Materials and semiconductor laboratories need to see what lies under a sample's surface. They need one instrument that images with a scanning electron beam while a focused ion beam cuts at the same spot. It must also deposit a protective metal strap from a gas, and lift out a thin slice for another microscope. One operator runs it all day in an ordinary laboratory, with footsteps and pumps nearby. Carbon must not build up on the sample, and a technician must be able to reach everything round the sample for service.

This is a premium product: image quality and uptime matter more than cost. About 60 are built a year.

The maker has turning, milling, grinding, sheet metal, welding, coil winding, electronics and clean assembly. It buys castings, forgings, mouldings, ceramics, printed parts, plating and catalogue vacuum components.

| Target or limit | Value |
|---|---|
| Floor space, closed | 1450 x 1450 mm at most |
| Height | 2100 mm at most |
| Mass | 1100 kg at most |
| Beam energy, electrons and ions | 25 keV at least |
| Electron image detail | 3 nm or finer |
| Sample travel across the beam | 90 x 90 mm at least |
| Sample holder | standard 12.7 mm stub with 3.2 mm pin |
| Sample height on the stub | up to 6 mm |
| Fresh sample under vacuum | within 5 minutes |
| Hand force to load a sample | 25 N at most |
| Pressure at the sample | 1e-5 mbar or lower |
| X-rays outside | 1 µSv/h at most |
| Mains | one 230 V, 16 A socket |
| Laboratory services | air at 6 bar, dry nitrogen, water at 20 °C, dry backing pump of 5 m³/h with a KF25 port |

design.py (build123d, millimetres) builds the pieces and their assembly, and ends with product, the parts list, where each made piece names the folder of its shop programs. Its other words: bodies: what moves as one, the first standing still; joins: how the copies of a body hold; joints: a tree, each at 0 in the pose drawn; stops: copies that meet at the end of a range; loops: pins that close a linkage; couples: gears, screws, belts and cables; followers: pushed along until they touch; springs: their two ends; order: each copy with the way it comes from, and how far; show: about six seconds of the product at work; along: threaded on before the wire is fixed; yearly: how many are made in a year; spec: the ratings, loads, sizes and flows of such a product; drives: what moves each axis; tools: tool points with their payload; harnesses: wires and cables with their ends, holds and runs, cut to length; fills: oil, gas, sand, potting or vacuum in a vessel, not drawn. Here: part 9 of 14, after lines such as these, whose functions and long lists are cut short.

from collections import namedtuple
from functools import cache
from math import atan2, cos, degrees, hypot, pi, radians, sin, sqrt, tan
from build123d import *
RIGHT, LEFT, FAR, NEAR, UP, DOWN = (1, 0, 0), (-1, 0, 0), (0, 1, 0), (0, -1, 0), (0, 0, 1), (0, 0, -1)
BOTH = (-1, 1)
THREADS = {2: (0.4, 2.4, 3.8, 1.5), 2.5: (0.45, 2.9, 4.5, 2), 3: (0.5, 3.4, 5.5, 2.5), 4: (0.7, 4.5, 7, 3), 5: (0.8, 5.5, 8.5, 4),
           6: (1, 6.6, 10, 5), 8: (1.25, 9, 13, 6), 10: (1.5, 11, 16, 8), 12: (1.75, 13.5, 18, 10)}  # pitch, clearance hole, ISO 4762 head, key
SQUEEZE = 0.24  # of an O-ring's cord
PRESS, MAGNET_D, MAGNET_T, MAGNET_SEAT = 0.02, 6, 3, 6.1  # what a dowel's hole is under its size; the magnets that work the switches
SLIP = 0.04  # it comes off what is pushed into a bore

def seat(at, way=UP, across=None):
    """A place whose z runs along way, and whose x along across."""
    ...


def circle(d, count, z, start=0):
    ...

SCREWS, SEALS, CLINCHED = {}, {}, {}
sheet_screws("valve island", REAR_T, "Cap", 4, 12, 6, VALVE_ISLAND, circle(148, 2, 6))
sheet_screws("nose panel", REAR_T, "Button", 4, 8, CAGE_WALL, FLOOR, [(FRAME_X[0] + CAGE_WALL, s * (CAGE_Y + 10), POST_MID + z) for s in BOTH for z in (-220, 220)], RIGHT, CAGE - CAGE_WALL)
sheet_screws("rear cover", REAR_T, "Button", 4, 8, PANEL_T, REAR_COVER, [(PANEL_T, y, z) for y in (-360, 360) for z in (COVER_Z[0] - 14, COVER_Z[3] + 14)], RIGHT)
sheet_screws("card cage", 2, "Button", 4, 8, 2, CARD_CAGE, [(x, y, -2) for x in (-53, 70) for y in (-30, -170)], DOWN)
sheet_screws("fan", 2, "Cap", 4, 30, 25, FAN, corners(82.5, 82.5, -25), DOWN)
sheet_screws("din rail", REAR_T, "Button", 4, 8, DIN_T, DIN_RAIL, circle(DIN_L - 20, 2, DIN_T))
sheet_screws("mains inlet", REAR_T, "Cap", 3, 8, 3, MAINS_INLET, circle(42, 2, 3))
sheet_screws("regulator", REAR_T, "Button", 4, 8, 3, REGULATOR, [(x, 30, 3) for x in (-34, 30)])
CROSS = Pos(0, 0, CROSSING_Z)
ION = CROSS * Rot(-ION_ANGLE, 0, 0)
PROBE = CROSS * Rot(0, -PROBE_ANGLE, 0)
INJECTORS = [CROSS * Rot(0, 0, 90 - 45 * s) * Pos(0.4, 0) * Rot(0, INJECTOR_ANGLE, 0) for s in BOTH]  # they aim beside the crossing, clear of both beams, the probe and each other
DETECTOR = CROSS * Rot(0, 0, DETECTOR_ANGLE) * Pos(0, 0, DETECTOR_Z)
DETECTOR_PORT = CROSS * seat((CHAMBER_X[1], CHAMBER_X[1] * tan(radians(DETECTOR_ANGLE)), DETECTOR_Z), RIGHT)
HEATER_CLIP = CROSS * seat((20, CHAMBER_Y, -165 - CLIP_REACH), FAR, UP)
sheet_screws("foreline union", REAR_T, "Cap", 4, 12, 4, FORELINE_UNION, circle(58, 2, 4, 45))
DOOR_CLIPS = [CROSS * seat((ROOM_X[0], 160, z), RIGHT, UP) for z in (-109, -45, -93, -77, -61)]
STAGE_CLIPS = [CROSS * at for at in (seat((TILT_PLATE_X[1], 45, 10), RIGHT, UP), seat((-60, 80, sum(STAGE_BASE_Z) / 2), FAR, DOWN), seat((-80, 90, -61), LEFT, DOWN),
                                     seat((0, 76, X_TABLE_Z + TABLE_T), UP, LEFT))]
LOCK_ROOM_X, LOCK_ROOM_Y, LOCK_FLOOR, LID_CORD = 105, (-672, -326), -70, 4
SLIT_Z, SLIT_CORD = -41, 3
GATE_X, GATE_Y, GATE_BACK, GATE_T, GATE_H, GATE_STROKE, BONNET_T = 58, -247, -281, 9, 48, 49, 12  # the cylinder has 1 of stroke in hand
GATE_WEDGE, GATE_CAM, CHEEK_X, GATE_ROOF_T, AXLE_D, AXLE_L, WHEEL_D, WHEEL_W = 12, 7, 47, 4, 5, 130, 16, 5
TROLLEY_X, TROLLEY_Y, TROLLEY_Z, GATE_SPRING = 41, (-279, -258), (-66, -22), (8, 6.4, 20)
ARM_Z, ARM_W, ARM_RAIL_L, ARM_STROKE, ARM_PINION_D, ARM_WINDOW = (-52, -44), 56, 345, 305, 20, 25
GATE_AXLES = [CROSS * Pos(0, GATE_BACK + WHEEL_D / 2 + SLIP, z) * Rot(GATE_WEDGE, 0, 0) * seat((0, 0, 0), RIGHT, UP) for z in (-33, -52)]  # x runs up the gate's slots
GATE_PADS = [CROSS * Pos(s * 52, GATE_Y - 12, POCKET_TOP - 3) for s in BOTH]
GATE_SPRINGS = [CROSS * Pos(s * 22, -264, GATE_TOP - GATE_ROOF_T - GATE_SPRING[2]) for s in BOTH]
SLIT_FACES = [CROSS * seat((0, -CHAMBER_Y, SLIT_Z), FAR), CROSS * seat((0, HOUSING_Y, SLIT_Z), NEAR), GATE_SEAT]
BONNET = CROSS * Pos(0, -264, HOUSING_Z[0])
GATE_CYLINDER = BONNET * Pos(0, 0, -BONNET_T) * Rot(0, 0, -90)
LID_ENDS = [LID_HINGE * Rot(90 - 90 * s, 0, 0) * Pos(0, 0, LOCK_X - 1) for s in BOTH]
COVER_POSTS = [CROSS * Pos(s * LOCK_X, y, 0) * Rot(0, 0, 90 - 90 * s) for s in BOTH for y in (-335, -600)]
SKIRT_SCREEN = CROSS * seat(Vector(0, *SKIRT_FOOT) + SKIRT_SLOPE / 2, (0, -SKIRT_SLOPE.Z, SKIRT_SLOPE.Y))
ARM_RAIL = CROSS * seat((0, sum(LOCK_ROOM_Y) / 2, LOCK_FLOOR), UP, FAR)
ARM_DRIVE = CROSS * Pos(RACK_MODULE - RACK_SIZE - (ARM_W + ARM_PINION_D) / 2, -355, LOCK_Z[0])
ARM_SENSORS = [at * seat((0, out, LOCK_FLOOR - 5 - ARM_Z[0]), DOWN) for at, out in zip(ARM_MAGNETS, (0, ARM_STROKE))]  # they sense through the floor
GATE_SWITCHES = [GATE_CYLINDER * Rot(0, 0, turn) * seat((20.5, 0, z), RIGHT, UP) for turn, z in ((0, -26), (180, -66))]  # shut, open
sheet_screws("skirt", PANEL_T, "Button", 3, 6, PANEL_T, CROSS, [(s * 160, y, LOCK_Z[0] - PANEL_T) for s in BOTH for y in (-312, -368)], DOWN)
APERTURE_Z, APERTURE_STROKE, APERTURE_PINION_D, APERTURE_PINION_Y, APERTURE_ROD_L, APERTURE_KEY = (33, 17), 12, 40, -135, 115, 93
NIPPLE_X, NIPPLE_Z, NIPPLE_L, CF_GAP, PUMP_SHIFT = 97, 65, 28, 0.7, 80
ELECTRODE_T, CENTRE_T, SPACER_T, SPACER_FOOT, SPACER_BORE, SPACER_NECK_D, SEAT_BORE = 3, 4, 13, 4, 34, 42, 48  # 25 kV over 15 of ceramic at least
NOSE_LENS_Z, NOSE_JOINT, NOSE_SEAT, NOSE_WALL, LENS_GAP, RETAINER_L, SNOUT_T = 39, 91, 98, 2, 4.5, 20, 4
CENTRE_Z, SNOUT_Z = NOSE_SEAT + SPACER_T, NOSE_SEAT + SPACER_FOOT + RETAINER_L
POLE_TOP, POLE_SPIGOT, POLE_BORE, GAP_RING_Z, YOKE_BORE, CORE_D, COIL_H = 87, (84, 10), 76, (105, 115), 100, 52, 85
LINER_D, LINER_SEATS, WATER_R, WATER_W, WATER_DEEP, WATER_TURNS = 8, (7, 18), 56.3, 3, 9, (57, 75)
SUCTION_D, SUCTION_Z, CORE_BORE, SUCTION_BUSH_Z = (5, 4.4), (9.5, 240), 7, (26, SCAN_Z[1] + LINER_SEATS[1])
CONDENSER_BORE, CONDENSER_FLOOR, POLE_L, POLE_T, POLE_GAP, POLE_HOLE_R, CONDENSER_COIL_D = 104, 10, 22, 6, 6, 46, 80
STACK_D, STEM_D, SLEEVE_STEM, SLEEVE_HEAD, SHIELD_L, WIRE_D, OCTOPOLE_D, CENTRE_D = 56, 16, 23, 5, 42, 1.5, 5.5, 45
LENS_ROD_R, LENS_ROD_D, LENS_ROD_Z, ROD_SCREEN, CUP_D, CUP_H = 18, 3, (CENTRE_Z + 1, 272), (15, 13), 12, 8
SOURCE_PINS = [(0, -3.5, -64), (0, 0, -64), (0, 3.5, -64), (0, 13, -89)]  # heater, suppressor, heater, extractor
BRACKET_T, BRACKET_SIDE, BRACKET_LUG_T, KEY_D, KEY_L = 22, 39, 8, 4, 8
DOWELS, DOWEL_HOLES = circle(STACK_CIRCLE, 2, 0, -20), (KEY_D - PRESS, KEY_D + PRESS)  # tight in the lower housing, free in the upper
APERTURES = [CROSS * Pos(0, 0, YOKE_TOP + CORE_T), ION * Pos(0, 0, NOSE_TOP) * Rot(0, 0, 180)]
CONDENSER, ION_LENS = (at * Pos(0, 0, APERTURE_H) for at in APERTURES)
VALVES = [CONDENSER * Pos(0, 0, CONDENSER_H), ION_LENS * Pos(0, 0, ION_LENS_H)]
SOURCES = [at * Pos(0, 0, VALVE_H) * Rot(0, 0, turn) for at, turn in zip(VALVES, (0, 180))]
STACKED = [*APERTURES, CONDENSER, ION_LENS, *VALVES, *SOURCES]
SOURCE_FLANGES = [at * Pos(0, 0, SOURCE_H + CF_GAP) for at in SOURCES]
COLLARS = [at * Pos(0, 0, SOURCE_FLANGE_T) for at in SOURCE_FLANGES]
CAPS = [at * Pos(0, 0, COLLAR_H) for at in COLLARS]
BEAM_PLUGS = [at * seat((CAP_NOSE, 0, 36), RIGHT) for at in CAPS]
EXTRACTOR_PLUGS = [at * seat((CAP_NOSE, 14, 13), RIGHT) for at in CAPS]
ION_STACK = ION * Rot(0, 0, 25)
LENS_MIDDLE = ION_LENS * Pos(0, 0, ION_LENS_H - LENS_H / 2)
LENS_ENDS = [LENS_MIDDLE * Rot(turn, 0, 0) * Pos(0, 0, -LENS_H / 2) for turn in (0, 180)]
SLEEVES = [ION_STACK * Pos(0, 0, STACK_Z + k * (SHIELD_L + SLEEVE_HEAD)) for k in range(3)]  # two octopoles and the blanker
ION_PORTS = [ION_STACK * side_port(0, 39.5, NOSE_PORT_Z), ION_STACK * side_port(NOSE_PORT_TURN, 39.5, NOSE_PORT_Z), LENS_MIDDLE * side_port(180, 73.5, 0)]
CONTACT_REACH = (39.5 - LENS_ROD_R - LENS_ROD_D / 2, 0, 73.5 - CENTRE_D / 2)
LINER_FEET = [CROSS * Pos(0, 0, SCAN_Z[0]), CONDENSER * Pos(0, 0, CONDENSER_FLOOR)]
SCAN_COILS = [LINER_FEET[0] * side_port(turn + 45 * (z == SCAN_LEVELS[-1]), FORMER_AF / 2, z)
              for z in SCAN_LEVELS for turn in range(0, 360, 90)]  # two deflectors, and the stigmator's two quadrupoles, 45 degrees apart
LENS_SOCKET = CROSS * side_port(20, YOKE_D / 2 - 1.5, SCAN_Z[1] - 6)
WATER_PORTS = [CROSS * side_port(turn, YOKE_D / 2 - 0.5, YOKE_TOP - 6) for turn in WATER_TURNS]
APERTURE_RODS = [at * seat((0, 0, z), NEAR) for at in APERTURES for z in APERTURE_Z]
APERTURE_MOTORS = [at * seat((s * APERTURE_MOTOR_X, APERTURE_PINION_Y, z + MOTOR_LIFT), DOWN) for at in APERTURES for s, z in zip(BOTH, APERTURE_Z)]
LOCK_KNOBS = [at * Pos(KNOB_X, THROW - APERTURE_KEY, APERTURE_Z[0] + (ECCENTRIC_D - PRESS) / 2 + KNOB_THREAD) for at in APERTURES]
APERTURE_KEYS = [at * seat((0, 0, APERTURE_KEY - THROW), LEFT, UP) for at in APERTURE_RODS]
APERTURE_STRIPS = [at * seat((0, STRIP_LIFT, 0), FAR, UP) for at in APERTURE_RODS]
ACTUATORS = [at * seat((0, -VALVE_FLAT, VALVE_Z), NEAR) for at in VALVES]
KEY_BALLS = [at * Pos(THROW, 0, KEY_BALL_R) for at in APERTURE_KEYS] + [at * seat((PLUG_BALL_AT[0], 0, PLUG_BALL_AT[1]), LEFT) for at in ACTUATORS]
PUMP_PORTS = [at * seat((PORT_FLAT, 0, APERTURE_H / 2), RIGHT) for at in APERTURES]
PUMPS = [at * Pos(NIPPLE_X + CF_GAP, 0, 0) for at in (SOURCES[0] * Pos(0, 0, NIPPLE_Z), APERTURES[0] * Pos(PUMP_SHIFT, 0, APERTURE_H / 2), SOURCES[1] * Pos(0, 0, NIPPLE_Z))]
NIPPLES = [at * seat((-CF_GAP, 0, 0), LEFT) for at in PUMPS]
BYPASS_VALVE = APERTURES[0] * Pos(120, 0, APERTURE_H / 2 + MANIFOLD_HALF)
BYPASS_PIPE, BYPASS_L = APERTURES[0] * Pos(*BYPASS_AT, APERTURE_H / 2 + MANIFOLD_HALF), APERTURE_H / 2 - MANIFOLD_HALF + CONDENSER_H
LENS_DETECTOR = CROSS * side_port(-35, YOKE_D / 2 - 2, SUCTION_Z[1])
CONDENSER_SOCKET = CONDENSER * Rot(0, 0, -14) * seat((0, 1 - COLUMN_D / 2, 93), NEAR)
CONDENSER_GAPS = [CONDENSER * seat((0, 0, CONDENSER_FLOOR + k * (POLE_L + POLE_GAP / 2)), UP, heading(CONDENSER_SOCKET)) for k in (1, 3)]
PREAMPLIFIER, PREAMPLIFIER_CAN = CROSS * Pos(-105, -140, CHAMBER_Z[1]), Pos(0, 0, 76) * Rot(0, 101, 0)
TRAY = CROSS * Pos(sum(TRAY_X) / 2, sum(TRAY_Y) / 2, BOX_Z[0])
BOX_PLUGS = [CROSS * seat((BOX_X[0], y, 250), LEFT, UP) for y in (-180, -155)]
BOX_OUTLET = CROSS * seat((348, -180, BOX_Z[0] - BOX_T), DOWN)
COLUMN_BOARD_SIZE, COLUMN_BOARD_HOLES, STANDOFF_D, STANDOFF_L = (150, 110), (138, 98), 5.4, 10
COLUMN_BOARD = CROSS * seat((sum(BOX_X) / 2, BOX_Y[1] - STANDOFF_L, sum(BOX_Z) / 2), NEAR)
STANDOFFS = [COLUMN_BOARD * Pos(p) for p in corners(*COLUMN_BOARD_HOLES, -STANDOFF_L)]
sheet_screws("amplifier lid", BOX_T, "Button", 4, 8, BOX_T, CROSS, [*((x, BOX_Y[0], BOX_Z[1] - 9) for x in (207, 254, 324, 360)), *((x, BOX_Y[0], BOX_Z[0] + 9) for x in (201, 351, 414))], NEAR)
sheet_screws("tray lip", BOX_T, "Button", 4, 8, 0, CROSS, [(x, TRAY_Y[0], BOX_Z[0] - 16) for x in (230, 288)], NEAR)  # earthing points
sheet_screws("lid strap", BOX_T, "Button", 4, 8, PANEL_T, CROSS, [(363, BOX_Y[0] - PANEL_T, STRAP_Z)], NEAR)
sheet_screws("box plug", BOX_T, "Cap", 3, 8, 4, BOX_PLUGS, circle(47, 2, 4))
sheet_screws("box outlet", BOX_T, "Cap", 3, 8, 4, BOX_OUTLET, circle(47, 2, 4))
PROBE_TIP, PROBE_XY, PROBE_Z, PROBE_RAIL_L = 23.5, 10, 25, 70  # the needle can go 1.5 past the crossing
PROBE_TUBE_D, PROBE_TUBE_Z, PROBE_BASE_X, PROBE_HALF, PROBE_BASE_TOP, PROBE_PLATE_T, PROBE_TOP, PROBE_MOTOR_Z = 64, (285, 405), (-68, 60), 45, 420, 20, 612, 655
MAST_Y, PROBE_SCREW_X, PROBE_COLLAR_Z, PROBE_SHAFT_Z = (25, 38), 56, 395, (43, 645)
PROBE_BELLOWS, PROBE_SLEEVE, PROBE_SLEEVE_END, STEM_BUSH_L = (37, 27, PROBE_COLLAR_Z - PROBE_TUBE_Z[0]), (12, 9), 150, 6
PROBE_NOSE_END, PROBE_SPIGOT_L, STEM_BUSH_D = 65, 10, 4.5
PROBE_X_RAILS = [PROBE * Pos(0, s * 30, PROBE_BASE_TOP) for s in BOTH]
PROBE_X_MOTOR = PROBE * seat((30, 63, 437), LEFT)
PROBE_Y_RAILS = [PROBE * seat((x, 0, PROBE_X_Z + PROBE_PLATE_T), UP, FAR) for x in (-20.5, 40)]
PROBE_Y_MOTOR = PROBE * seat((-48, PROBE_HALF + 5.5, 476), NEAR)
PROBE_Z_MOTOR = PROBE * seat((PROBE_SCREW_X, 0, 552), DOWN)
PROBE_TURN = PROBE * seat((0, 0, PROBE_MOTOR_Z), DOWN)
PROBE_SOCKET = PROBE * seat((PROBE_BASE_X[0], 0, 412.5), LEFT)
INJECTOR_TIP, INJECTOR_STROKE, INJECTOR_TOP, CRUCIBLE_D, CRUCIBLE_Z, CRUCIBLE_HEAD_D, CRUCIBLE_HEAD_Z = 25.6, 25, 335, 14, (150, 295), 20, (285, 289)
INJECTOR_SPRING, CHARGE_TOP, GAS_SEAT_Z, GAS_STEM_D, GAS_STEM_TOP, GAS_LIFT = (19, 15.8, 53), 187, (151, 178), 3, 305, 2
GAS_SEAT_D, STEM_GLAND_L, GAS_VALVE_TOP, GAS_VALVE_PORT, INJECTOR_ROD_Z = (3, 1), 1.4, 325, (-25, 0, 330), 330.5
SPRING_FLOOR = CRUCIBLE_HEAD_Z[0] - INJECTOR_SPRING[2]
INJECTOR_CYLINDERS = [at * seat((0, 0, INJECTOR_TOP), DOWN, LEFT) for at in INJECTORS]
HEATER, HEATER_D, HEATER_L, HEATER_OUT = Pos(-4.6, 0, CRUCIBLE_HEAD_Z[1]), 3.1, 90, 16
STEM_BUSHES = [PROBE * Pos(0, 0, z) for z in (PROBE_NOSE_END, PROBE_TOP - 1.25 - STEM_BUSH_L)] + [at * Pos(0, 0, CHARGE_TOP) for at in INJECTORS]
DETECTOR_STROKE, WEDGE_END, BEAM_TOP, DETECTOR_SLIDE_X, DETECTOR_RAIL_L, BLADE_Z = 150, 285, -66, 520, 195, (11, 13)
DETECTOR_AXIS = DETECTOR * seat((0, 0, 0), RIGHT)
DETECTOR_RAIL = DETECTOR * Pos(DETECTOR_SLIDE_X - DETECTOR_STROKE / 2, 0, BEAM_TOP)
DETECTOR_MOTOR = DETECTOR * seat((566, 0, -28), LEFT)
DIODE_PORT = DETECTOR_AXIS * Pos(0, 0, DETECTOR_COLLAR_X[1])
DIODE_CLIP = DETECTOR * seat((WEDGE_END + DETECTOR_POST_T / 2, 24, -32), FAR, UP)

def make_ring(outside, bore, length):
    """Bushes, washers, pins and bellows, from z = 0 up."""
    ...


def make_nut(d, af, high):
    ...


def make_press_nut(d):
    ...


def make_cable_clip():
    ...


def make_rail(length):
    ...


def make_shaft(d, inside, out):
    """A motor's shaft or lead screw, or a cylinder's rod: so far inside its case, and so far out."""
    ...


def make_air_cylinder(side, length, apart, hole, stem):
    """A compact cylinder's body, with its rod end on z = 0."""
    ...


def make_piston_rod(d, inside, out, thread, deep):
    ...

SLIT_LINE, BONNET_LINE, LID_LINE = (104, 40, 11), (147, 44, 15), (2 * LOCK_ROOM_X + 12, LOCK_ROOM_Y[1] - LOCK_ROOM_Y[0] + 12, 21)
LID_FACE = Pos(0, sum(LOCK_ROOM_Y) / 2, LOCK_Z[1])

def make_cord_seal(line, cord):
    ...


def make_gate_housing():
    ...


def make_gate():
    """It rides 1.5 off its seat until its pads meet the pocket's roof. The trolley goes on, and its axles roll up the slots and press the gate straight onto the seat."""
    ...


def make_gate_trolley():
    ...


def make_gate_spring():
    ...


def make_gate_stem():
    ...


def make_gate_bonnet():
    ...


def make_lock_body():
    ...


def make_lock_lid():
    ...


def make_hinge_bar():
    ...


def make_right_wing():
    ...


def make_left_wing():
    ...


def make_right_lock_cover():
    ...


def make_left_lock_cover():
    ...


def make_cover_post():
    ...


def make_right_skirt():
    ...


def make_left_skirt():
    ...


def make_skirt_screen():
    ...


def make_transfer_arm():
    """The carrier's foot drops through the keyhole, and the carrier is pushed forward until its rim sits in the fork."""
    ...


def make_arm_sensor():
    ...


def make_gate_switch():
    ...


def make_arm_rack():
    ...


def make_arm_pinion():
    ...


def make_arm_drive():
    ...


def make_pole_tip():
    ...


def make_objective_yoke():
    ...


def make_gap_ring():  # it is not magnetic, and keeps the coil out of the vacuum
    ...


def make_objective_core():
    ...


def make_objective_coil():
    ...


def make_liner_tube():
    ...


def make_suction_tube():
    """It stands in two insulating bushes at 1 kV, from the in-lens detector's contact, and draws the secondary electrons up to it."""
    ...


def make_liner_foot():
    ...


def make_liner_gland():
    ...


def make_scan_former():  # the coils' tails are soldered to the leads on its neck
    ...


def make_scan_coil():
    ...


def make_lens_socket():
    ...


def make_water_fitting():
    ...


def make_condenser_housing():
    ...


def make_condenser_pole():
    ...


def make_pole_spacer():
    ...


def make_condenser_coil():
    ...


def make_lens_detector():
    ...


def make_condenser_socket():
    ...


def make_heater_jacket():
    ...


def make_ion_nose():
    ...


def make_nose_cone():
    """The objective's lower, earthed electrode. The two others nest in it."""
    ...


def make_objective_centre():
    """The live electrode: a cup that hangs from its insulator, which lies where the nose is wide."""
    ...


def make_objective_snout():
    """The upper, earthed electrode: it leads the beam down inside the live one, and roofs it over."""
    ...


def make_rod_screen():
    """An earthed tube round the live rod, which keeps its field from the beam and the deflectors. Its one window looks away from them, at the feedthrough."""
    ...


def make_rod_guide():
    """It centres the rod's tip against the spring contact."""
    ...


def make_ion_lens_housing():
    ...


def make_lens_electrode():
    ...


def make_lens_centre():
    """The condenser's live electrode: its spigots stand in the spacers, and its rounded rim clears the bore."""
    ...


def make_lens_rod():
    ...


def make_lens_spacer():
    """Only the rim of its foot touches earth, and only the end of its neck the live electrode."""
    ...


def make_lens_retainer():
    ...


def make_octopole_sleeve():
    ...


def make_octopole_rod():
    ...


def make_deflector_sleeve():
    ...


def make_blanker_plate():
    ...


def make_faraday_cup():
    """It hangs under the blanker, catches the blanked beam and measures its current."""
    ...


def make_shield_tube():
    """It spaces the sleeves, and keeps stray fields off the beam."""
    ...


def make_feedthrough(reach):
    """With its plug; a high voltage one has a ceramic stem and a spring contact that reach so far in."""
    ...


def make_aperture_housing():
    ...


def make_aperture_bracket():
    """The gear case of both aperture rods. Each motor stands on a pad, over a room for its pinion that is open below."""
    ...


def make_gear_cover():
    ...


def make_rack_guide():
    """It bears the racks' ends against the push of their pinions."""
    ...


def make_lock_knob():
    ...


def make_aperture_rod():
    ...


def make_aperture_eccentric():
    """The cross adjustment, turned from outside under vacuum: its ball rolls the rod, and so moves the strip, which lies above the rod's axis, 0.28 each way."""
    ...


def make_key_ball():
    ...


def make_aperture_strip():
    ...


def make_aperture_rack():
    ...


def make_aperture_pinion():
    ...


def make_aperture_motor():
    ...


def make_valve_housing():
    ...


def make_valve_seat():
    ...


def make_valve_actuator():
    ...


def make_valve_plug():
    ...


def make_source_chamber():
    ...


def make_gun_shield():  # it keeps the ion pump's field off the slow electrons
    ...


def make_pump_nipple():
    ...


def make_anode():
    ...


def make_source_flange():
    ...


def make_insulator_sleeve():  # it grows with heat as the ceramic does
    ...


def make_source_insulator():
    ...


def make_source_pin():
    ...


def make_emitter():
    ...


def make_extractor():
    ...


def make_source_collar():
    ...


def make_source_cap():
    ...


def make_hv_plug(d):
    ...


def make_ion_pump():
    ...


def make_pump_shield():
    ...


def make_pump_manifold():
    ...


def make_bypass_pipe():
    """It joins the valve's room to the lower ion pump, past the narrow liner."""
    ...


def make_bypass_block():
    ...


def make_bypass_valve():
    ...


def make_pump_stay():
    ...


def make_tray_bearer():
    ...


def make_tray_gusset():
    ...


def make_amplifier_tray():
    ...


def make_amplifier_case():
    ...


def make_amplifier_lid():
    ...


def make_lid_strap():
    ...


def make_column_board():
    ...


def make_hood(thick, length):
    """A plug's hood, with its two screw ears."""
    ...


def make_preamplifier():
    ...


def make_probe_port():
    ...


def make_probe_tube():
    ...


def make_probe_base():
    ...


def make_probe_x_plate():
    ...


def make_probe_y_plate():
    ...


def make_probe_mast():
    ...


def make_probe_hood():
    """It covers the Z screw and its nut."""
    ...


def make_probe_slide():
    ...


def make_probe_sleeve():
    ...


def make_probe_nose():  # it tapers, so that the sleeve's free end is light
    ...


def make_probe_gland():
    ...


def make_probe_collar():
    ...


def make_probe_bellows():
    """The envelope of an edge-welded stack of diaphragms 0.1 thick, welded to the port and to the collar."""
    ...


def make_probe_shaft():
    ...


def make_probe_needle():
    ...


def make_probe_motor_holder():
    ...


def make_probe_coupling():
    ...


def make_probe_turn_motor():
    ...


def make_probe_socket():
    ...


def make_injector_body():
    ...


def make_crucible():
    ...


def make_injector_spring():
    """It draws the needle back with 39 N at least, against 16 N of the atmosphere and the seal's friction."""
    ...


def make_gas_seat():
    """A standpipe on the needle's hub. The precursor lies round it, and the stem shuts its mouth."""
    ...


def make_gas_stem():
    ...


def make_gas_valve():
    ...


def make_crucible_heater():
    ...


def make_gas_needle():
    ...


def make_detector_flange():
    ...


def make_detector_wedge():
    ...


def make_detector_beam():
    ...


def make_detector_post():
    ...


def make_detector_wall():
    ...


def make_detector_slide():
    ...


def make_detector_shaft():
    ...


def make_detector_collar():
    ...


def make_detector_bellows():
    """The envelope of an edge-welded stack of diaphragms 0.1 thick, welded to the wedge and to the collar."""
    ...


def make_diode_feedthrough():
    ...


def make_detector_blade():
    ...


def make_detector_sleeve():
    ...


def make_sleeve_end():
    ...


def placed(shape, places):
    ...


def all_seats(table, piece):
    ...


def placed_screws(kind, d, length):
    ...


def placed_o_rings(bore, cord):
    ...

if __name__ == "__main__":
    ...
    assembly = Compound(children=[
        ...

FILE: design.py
        *placed(make_cable_clip(), DOOR_CLIPS + STAGE_CLIPS + [DIODE_CLIP, HEATER_CLIP]),  # Cable clip
        CROSS * make_gate_housing(),  # Gate housing-1
        CROSS * make_gate(),  # Gate-1
        CROSS * make_gate_trolley(),  # Gate trolley-1
        *placed(make_ring(AXLE_D, 0, AXLE_L), [at * Pos(0, 0, -AXLE_L / 2) for at in GATE_AXLES]),  # Gate axle
        *placed(make_ring(WHEEL_D, AXLE_D - PRESS / 4, WHEEL_W), [at * Pos(0, 0, (s * (TROLLEY_X + CHEEK_X) - WHEEL_W) / 2) for at in GATE_AXLES for s in BOTH]),  # Gate wheel
        *placed(make_gate_spring(), GATE_SPRINGS),  # Gate spring
        GATE_CYLINDER * Pos(0, 0, GATE_STROKE + 7) * make_gate_stem(),  # Gate stem-1
        BONNET * make_gate_bonnet(),  # Gate bonnet-1
        GATE_CYLINDER * make_air_cylinder(47, 94, 32.5, 5.1, 12),  # Gate cylinder-1
        GATE_CYLINDER * make_piston_rod(12, 84 - GATE_STROKE, GATE_STROKE + 7, 8, 14),  # Gate rod-1
        *placed(make_cord_seal(SLIT_LINE, SLIT_CORD), [at * Pos(0, 0, (SQUEEZE - 0.5) * SLIT_CORD) for at in SLIT_FACES]),  # Slit seal
        BONNET * Pos(0, 0, (SQUEEZE - 0.5) * SLIT_CORD) * make_cord_seal(BONNET_LINE, SLIT_CORD),  # Bonnet seal-1
        CROSS * make_lock_body(),  # Lock body-1
        CROSS * LID_FACE * Pos(0, 0, (SQUEEZE - 0.5) * LID_CORD) * make_cord_seal(LID_LINE, LID_CORD),  # Lid seal-1
        CROSS * make_lock_lid(),  # Lock lid-1
        CROSS * make_hinge_bar(),  # Hinge bar-1
        *placed(make_ring(11, 5.1, 0.8), LID_ENDS),  # Lid washer
        CROSS * make_right_wing(),  # Right wing-1
        CROSS * make_left_wing(),  # Left wing-1
        CROSS * make_right_lock_cover(),  # Right lock cover-1
        CROSS * make_left_lock_cover(),  # Left lock cover-1
        *placed(make_cover_post(), COVER_POSTS),  # Cover post
        CROSS * make_right_skirt(),  # Right skirt-1
        CROSS * make_left_skirt(),  # Left skirt-1
        SKIRT_SCREEN * make_skirt_screen(),  # Skirt screen-1
        ARM_RAIL * make_rail(ARM_RAIL_L),  # Arm rail-1
        CROSS * make_transfer_arm(),  # Transfer arm-1
        CROSS * make_arm_rack(),  # Arm rack-1
        ARM_DRIVE * make_arm_pinion(),  # Arm pinion-1
        ARM_DRIVE * make_arm_drive(),  # Arm drive-1
        ARM_DRIVE * make_shaft(6, 80, 62),  # Arm drive shaft-1
        *placed(make_arm_sensor(), ARM_SENSORS),  # Arm sensor
        *placed(make_gate_switch(), GATE_SWITCHES),  # Gate switch
        CROSS * make_objective_yoke(),  # Objective yoke-1
        CROSS * make_pole_tip(),  # Pole tip-1
        CROSS * make_gap_ring(),  # Gap ring-1
        CROSS * make_objective_core(),  # Objective core-1
        CROSS * Pos(0, 0, GAP_RING_Z[1]) * make_objective_coil(),  # Objective coil-1
        *placed(make_liner_tube(), [at * Pos(0, 0, -LINER_SEATS[0]) for at in LINER_FEET]),  # Liner tube
        LINER_FEET[0] * make_liner_foot(),  # Liner foot-1
        CROSS * make_liner_gland(),  # Liner gland-1
        LINER_FEET[0] * make_scan_former(),  # Scan former-1
        CROSS * make_suction_tube(),  # Suction tube-1
        *placed(make_ring(CORE_BORE + 2 * PRESS, SUCTION_D[0] - 2 * PRESS, 3), [CROSS * Pos(0, 0, z) for z in SUCTION_BUSH_Z] + GATE_PADS),  # PEEK bush
        *placed(make_scan_coil(), SCAN_COILS),  # Scan coil
        LENS_SOCKET * make_lens_socket(),  # Lens socket-1
        *placed(make_water_fitting(), WATER_PORTS),  # Water fitting
        CONDENSER * make_condenser_housing(),  # Condenser housing-1
        *placed(make_condenser_pole(), [at * Rot(turn, 0, 0) * Pos(0, 0, -POLE_L - POLE_GAP / 2) for at in CONDENSER_GAPS for turn in (0, 180)]),  # Condenser pole
        *placed(make_pole_spacer(), [at * Pos(0, 0, -POLE_GAP / 2) for at in CONDENSER_GAPS]),  # Pole spacer
        *placed(make_condenser_coil(), [at * Pos(0, 0, POLE_T - POLE_L - POLE_GAP / 2) for at in CONDENSER_GAPS]),  # Condenser coil
        LENS_DETECTOR * make_lens_detector(),  # Lens detector-1
        CONDENSER_SOCKET * make_condenser_socket(),  # Condenser socket-1
        SOURCES[0] * make_heater_jacket(),  # Heater jacket-1
        ION * make_ion_nose(),  # Ion nose-1
        ION_LENS * make_ion_lens_housing(),  # Ion lens housing-1
        *placed(make_lens_electrode(), LENS_ENDS),  # Lens electrode
        LENS_MIDDLE * Pos(0, 0, -CENTRE_T / 2) * make_lens_centre(),  # Lens centre-1
        ION * make_nose_cone(),  # Nose cone-1
        ION_STACK * make_objective_centre(),  # Objective centre-1
        ION_STACK * make_objective_snout(),  # Objective snout-1
        ION_STACK * Pos(LENS_ROD_R, 0) * make_rod_screen(),  # Rod screen-1
        ION_STACK * Pos(LENS_ROD_R, 0) * make_rod_guide(),  # Rod guide-1
        SLEEVES[2] * make_faraday_cup(),  # Faraday cup-1
        ION_STACK * Pos(LENS_ROD_R, 0, LENS_ROD_Z[0]) * make_lens_rod(),  # Lens rod-1
        ION_STACK * Pos(0, 0, SNOUT_Z - RETAINER_L) * make_lens_retainer(),  # Lens retainer-1
        *placed(make_lens_spacer(), [ION_STACK * Pos(0, 0, NOSE_SEAT), *(at * Pos(0, 0, ELECTRODE_T) for at in LENS_ENDS)]),  # Lens spacer
        *placed(make_octopole_sleeve(), SLEEVES[:2]),  # Octopole sleeve
        *placed(make_octopole_rod(), [at * Pos(p) for at in SLEEVES[:2] for p in circle(OCTOPOLE_D, 8, 2, 22.5)]),  # Octopole rod
        SLEEVES[2] * make_deflector_sleeve(),  # Deflector sleeve-1
        *placed(make_blanker_plate(), [SLEEVES[2] * Pos(0, 2 * s, 2) for s in BOTH]),  # Blanker plate
        *placed(make_shield_tube(), [at * Pos(0, 0, SLEEVE_STEM + SLEEVE_HEAD) for at in SLEEVES]),  # Shield tube
        ION_PORTS[0] * make_feedthrough(CONTACT_REACH[0]),  # Nose feedthrough-1
        ION_PORTS[1] * make_feedthrough(CONTACT_REACH[1]),  # Deflector feedthrough-1
        ION_PORTS[2] * make_feedthrough(CONTACT_REACH[2]),  # Lens feedthrough-1
        *placed(make_aperture_housing(), APERTURES),  # Aperture housing
        *placed(make_aperture_bracket(), APERTURES),  # Aperture bracket
        *placed(make_aperture_rod(), APERTURE_RODS),  # Aperture rod
        *placed(make_aperture_strip(), APERTURE_STRIPS),  # Aperture strip
        *placed(make_gear_cover(), APERTURES),  # Gear cover
        *placed(make_rack_guide(), APERTURES),  # Rack guide
        *placed(make_lock_knob(), LOCK_KNOBS),  # Lock knob
        *placed(make_aperture_rack(), [at * Pos(0, 0, APERTURE_ROD_L) for at in APERTURE_RODS]),  # Aperture rack
        *placed(make_aperture_pinion(), APERTURE_MOTORS),  # Aperture pinion
        *placed(make_aperture_motor(), APERTURE_MOTORS),  # Aperture motor
        *placed(make_shaft(4, 20, 15), APERTURE_MOTORS),  # Aperture motor shaft
        *placed(make_valve_housing(), VALVES),  # Valve housing
        *placed(make_valve_seat(), VALVES),  # Valve seat
        *placed(make_valve_actuator(), ACTUATORS),  # Valve actuator
        *placed(make_piston_rod(8, 70, 20, 4, 9), [at * Rot(180, 0, 0) for at in ACTUATORS]),  # Valve stem
        *placed(make_valve_plug(), ACTUATORS),  # Valve plug
        *placed(make_source_chamber(), SOURCES),  # Source chamber
        *placed(make_pump_nipple(), NIPPLES),  # Pump nipple
        *placed(make_anode(), SOURCES),  # Anode
        SOURCES[0] * make_gun_shield(),  # Gun shield-1
        *placed(make_ring(KEY_D, 0, KEY_L), [at * Pos(x, y, -KEY_L / 2) for at in STACKED for x, y, _ in DOWELS]),  # Column dowel
        *placed(make_aperture_eccentric(), APERTURE_KEYS),  # Aperture eccentric
        *placed(make_key_ball(), KEY_BALLS),  # Key ball
        *placed(make_ring(120.4, 101.7, 2), [at * Pos(0, 0, -1 - CF_GAP / 2) for at in SOURCE_FLANGES]),  # Source gasket
        *placed(make_source_flange(), SOURCE_FLANGES),  # Source flange
        *placed(make_source_insulator(), SOURCE_FLANGES),  # Source insulator
        *placed(make_insulator_sleeve(), SOURCE_FLANGES),  # Insulator sleeve
        *placed(make_source_pin(), [at * Pos(p) for at in SOURCE_FLANGES for p in SOURCE_PINS]),  # Source pin
        SOURCE_FLANGES[0] * make_emitter(),  # Electron emitter-1
        SOURCE_FLANGES[1] * make_emitter(),  # Ion emitter-1
        *placed(make_extractor(), SOURCE_FLANGES),  # Extractor
        *placed(make_source_collar(), COLLARS),  # Source collar
        *placed(make_source_cap(), CAPS),  # Source cap
        *placed(make_hv_plug(20), BEAM_PLUGS),  # Beam plug
        *placed(make_hv_plug(16), EXTRACTOR_PLUGS),  # Extractor plug
        *placed(make_ring(48.2, 36.8, 2), [at * Pos(0, 0, -1 - CF_GAP / 2) for at in NIPPLES + SOURCES]),  # CF40 gasket
        *placed(make_ion_pump(), PUMPS),  # Ion pump
        *placed(make_pump_shield(), PUMPS),  # Pump shield
        PUMP_PORTS[0] * make_pump_manifold(),  # Pump manifold-1
        BYPASS_VALVE * make_bypass_valve(),  # Bypass valve-1
        BYPASS_PIPE * make_bypass_pipe(),  # Bypass pipe-1
        VALVES[0] * make_bypass_block(),  # Bypass block-1
        CROSS * make_pump_stay(),  # Pump stay-1
        CROSS * make_tray_bearer(),  # Tray bearer-1
        CROSS * make_tray_gusset(),  # Tray gusset-1
        TRAY * make_amplifier_tray(),  # Amplifier tray-1
        CROSS * make_amplifier_case(),  # Amplifier case-1
        CROSS * make_amplifier_lid(),  # Amplifier lid-1
        CROSS * make_lid_strap(),  # Lid strap-1
        *placed(make_ring(STANDOFF_D, 3, STANDOFF_L), STANDOFFS),  # Standoff
        COLUMN_BOARD * make_column_board(),  # Column board-1
        *placed(make_hood(16, 42), BOX_PLUGS),  # Box plug
        BOX_OUTLET * make_hood(28, 83),  # Box outlet-1

        PREAMPLIFIER * make_preamplifier(),  # Preamplifier-1
        PROBE * make_probe_port(),  # Probe port-1
        PROBE * make_probe_tube(),  # Probe tube-1
        PROBE * make_probe_hood(),  # Probe hood-1
        PROBE * make_probe_base(),  # Probe base-1
        PROBE * make_probe_x_plate(),  # Probe X plate-1
        *placed(make_rail(PROBE_RAIL_L), PROBE_X_RAILS + PROBE_Y_RAILS),  # Probe XY rail
        *placed(make_shaft(5, 28, 60), [PROBE_X_MOTOR, PROBE_Y_MOTOR]),  # Probe XY screw
        PROBE * make_probe_y_plate(),  # Probe Y plate-1
        PROBE * make_probe_mast(),  # Probe mast-1
        PROBE_Z_MOTOR * make_shaft(8, 30, 60),  # Probe Z screw-1
        PROBE * make_probe_slide(),  # Probe slide-1
        PROBE * make_probe_sleeve(),  # Probe sleeve-1
        PROBE * make_probe_nose(),  # Probe nose-1
        PROBE * make_probe_gland(),  # Probe gland-1
        PROBE * Pos(0, 0, PROBE_COLLAR_Z) * make_probe_collar(),  # Probe collar-1
        PROBE * Pos(0, 0, PROBE_TUBE_Z[0]) * make_probe_bellows(),  # Probe bellows-1
        *placed(make_ring(STEM_BUSH_D + PRESS, 3 + SLIP, STEM_BUSH_L), STEM_BUSHES),  # Stem bush
        PROBE * make_probe_shaft(),  # Probe shaft-1
        PROBE * Pos(0, 0, PROBE_TIP) * make_probe_needle(),  # Probe needle-1
        PROBE * make_probe_motor_holder(),  # Probe motor holder-1
        PROBE * make_probe_coupling(),  # Probe coupling-1
        PROBE_TURN * make_probe_turn_motor(),  # Probe turn motor-1
        PROBE_TURN * make_shaft(3, 15, PROBE_MOTOR_Z - PROBE_SHAFT_Z[1]),  # Probe turn shaft-1
        PROBE_SOCKET * make_probe_socket(),  # Probe socket-1
        *placed(make_injector_body(), INJECTORS),  # Injector body
        *placed(make_air_cylinder(29, 60, 18, 3.3, 8), INJECTOR_CYLINDERS),  # Injector cylinder
        *placed(make_piston_rod(8, 50, INJECTOR_TOP - INJECTOR_ROD_Z, 4, 10), INJECTOR_CYLINDERS),  # Injector rod
        *placed(make_crucible(), INJECTORS),  # Crucible
        *placed(make_crucible_heater(), [at * HEATER for at in INJECTORS]),  # Crucible heater
        *placed(make_gas_needle(), INJECTORS),  # Gas needle
        *placed(make_gas_seat(), [at * Pos(0, 0, GAS_SEAT_Z[0]) for at in INJECTORS]),  # Gas seat
        *placed(make_gas_stem(), INJECTORS),  # Gas stem
        *placed(make_gas_valve(), INJECTORS),  # Gas valve
        *placed(make_piston_rod(5, 12, 0, 3, 6), [at * seat((0, 0, GAS_STEM_TOP), DOWN) for at in INJECTORS]),  # Gas valve rod
        *placed(make_nut(4, 7, 3.2), [at * seat((0, 0, INJECTOR_ROD_Z), DOWN) for at in INJECTORS]),  # Depth nut
        *placed(make_injector_spring(), [at * Pos(0, 0, SPRING_FLOOR) for at in INJECTORS]),  # Injector spring
        DETECTOR_PORT * make_detector_flange(),  # Detector flange-1
        DETECTOR * make_detector_wedge(),  # Detector wedge-1
        DETECTOR * make_detector_post(),  # Detector post-1
        DETECTOR * make_detector_wall(),  # Detector wall-1
        DETECTOR * make_detector_beam(),  # Detector beam-1
        DETECTOR_RAIL * make_rail(DETECTOR_RAIL_L),  # Detector rail-1
        DETECTOR_MOTOR * make_shaft(8, 30, 220),  # Detector screw-1
        DETECTOR * make_detector_slide(),  # Detector slide-1
        DETECTOR_AXIS * make_detector_shaft(),  # Detector shaft-1
        DETECTOR_AXIS * make_detector_collar(),  # Detector collar-1
        DETECTOR_AXIS * Pos(0, 0, WEDGE_END) * make_detector_bellows(),  # Detector bellows-1
        DIODE_PORT * make_diode_feedthrough(),  # Diode feedthrough-1
        DETECTOR * make_detector_blade(),  # Detector blade-1
        DETECTOR * Pos(DETECTOR_STROKE, 0, BLADE_Z[0] - 0.4) * make_ring(16, 5, 0.4),  # Detector diode-1
        DETECTOR * make_detector_sleeve(),  # Detector sleeve-1
        DETECTOR * make_sleeve_end(),  # Sleeve end-1
        *placed_screws("Button", 3, 6),  # Button screw M3x6
        *placed_screws("Button", 4, 8),  # Button screw M4x8
        *placed_screws("Button", 5, 12),  # Button screw M5x12
        *placed_screws("Cap", 2, 3),  # Cap screw M2x3
        *placed_screws("Cap", 2, 6),  # Cap screw M2x6
        *placed_screws("Cap", 2.5, 8),  # Cap screw M2.5x8
        *placed_screws("Cap", 3, 8),  # Cap screw M3x8
        *placed_screws("Cap", 3, 10),  # Cap screw M3x10
        *placed_screws("Cap", 3, 12),  # Cap screw M3x12
        *placed_screws("Cap", 3, 14),  # Cap screw M3x14
        *placed_screws("Cap", 3, 20),  # Cap screw M3x20
        *placed_screws("Cap", 3, 70),  # Cap screw M3x70
        *placed_screws("Cap", 4, 12),  # Cap screw M4x12
        *placed_screws("Cap", 4, 16),  # Cap screw M4x16
        *placed_screws("Cap", 4, 30),  # Cap screw M4x30
        *placed_screws("Cap", 5, 20),  # Cap screw M5x20
        *placed_screws("Cap", 5, 25),  # Cap screw M5x25
        *placed_screws("Cap", 5, 50),  # Cap screw M5x50
        *placed_screws("Cap", 5, 80),  # Cap screw M5x80
        *placed_screws("Cap", 5, 100),  # Cap screw M5x100
        *placed_screws("Cap", 5, 120),  # Cap screw M5x120
        *placed_screws("Cap", 6, 16),  # Cap screw M6x16
        *placed_screws("Cap", 6, 25),  # Cap screw M6x25
        *placed_screws("Cap", 6, 40),  # Cap screw M6x40
        *placed_screws("Cap", 6, 55),  # Cap screw M6x55
        *placed_screws("Cap", 8, 25),  # Cap screw M8x25
        *placed_screws("Cap", 10, 35),  # Cap screw M10x35
        *placed_screws("Cap", 12, 55),  # Cap screw M12x55
        *placed_screws("Cap", 12, 160),  # Cap screw M12x160
        *placed_screws("Set", 2, 3),  # Set screw M2x3
        *placed_screws("Set", 3, 3),  # Set screw M3x3
        *placed(make_press_nut(3), all_seats(CLINCHED, "Press nut M3")),  # Press nut M3
        *placed(make_press_nut(4), all_seats(CLINCHED, "Press nut M4")),  # Press nut M4
        *placed_o_rings(3, 1),  # O-ring 3x1
        *placed_o_rings(6, 1),  # O-ring 6x1
        *placed_o_rings(7, 2),  # O-ring 7x2
        *placed_o_rings(8, 2),  # O-ring 8x2
        *placed_o_rings(12, 2),  # O-ring 12x2
        *placed_o_rings(14, 2),  # O-ring 14x2
        *placed_o_rings(20, 2),  # O-ring 20x2
        *placed_o_rings(24, 3),  # O-ring 24x3
        *placed_o_rings(32, 2),  # O-ring 32x2
        *placed_o_rings(36, 3),  # O-ring 36x3
        *placed_o_rings(48, 3),  # O-ring 48x3
        *placed_o_rings(52, 2),  # O-ring 52x2
        *placed_o_rings(70, 3),  # O-ring 70x3
        *placed_o_rings(78, 3),  # O-ring 78x3
        *placed_o_rings(86, 3),  # O-ring 86x3
        *placed_o_rings(103, 2),  # O-ring 103x2
        *placed_o_rings(110, 3),  # O-ring 110x3
        *placed_o_rings(118, 2),  # O-ring 118x2
        *placed_o_rings(135, 4),  # O-ring 135x4
    ])


# ---- The product
STEEL, SHEET, SS, COPPER = "mild steel S235", "steel DC01", "stainless steel 316", "copper winding"
IRON = "cold-heading steel C10C"
ALU, ALU_SHEET, RESIN, ALUMINA = "aluminium 6061-T6", "aluminium 5052-H32", "cast polyurethane", "ceramic Al2O3"
KOVAR, MU_METAL, TITANIUM, CAST_STEEL = "nickel alloy Kovar", "nickel alloy mu-metal", "titanium grade 2", "cast steel"
WHITE, GREY, BLUE_GREY, FRAME_PAINT, BLACK = "#d9d5cc paint", "#c3c2c1 paint", "#c2c7cb paint", "#26272a paint", "black anodised"
FKM, GROUND, BRIGHT = ("FKM rubber", "black rubber"), ("bearing steel", "ground steel"), ("stainless steel", "stainless")
MODULAR = ("PA6-GF30 V0", "light grey plastic")
TURBO_PUMP = "turbomolecular pump ISO-F160 with its motor and drive (RS-485), 685 l/s, backing KF25, 48 V 420 W"
HV_SUPPLIES = {"Gun supply": "for a Schottky gun, to 30 kV, with floating heater, suppressor and extractor",
               "Ion source supply": "for a gallium ion source, to 30 kV, with floating heater, suppressor and extractor",
               "Ion lens supply": "for two electrostatic lenses, to 30 kV", "Ion pump supply": "for three ion pumps, 5 kV, with current reading"}
LINEAR_GUIDE = "miniature linear guide 12, stainless, rail cut to length"
GAS_ACTUATOR = "miniature pneumatic valve actuator 19, stroke 2, spring shuts with 15 N, swivel port, tapped M6, tail stud M4"


def made(folder, material, finish, **more):
    return {"folder": folder, "material": material, "finish": finish, **more}


def bought(name, material, finish, grams, **more):
    return {"bought": name, "material": material, "finish": finish, "grams": grams, **more}


def thread(d, start, end, pitch=None, male=False):
    return {"male": male, "d": d, "pitch": pitch or THREADS[d][0], "from": list(start), "to": list(end)}
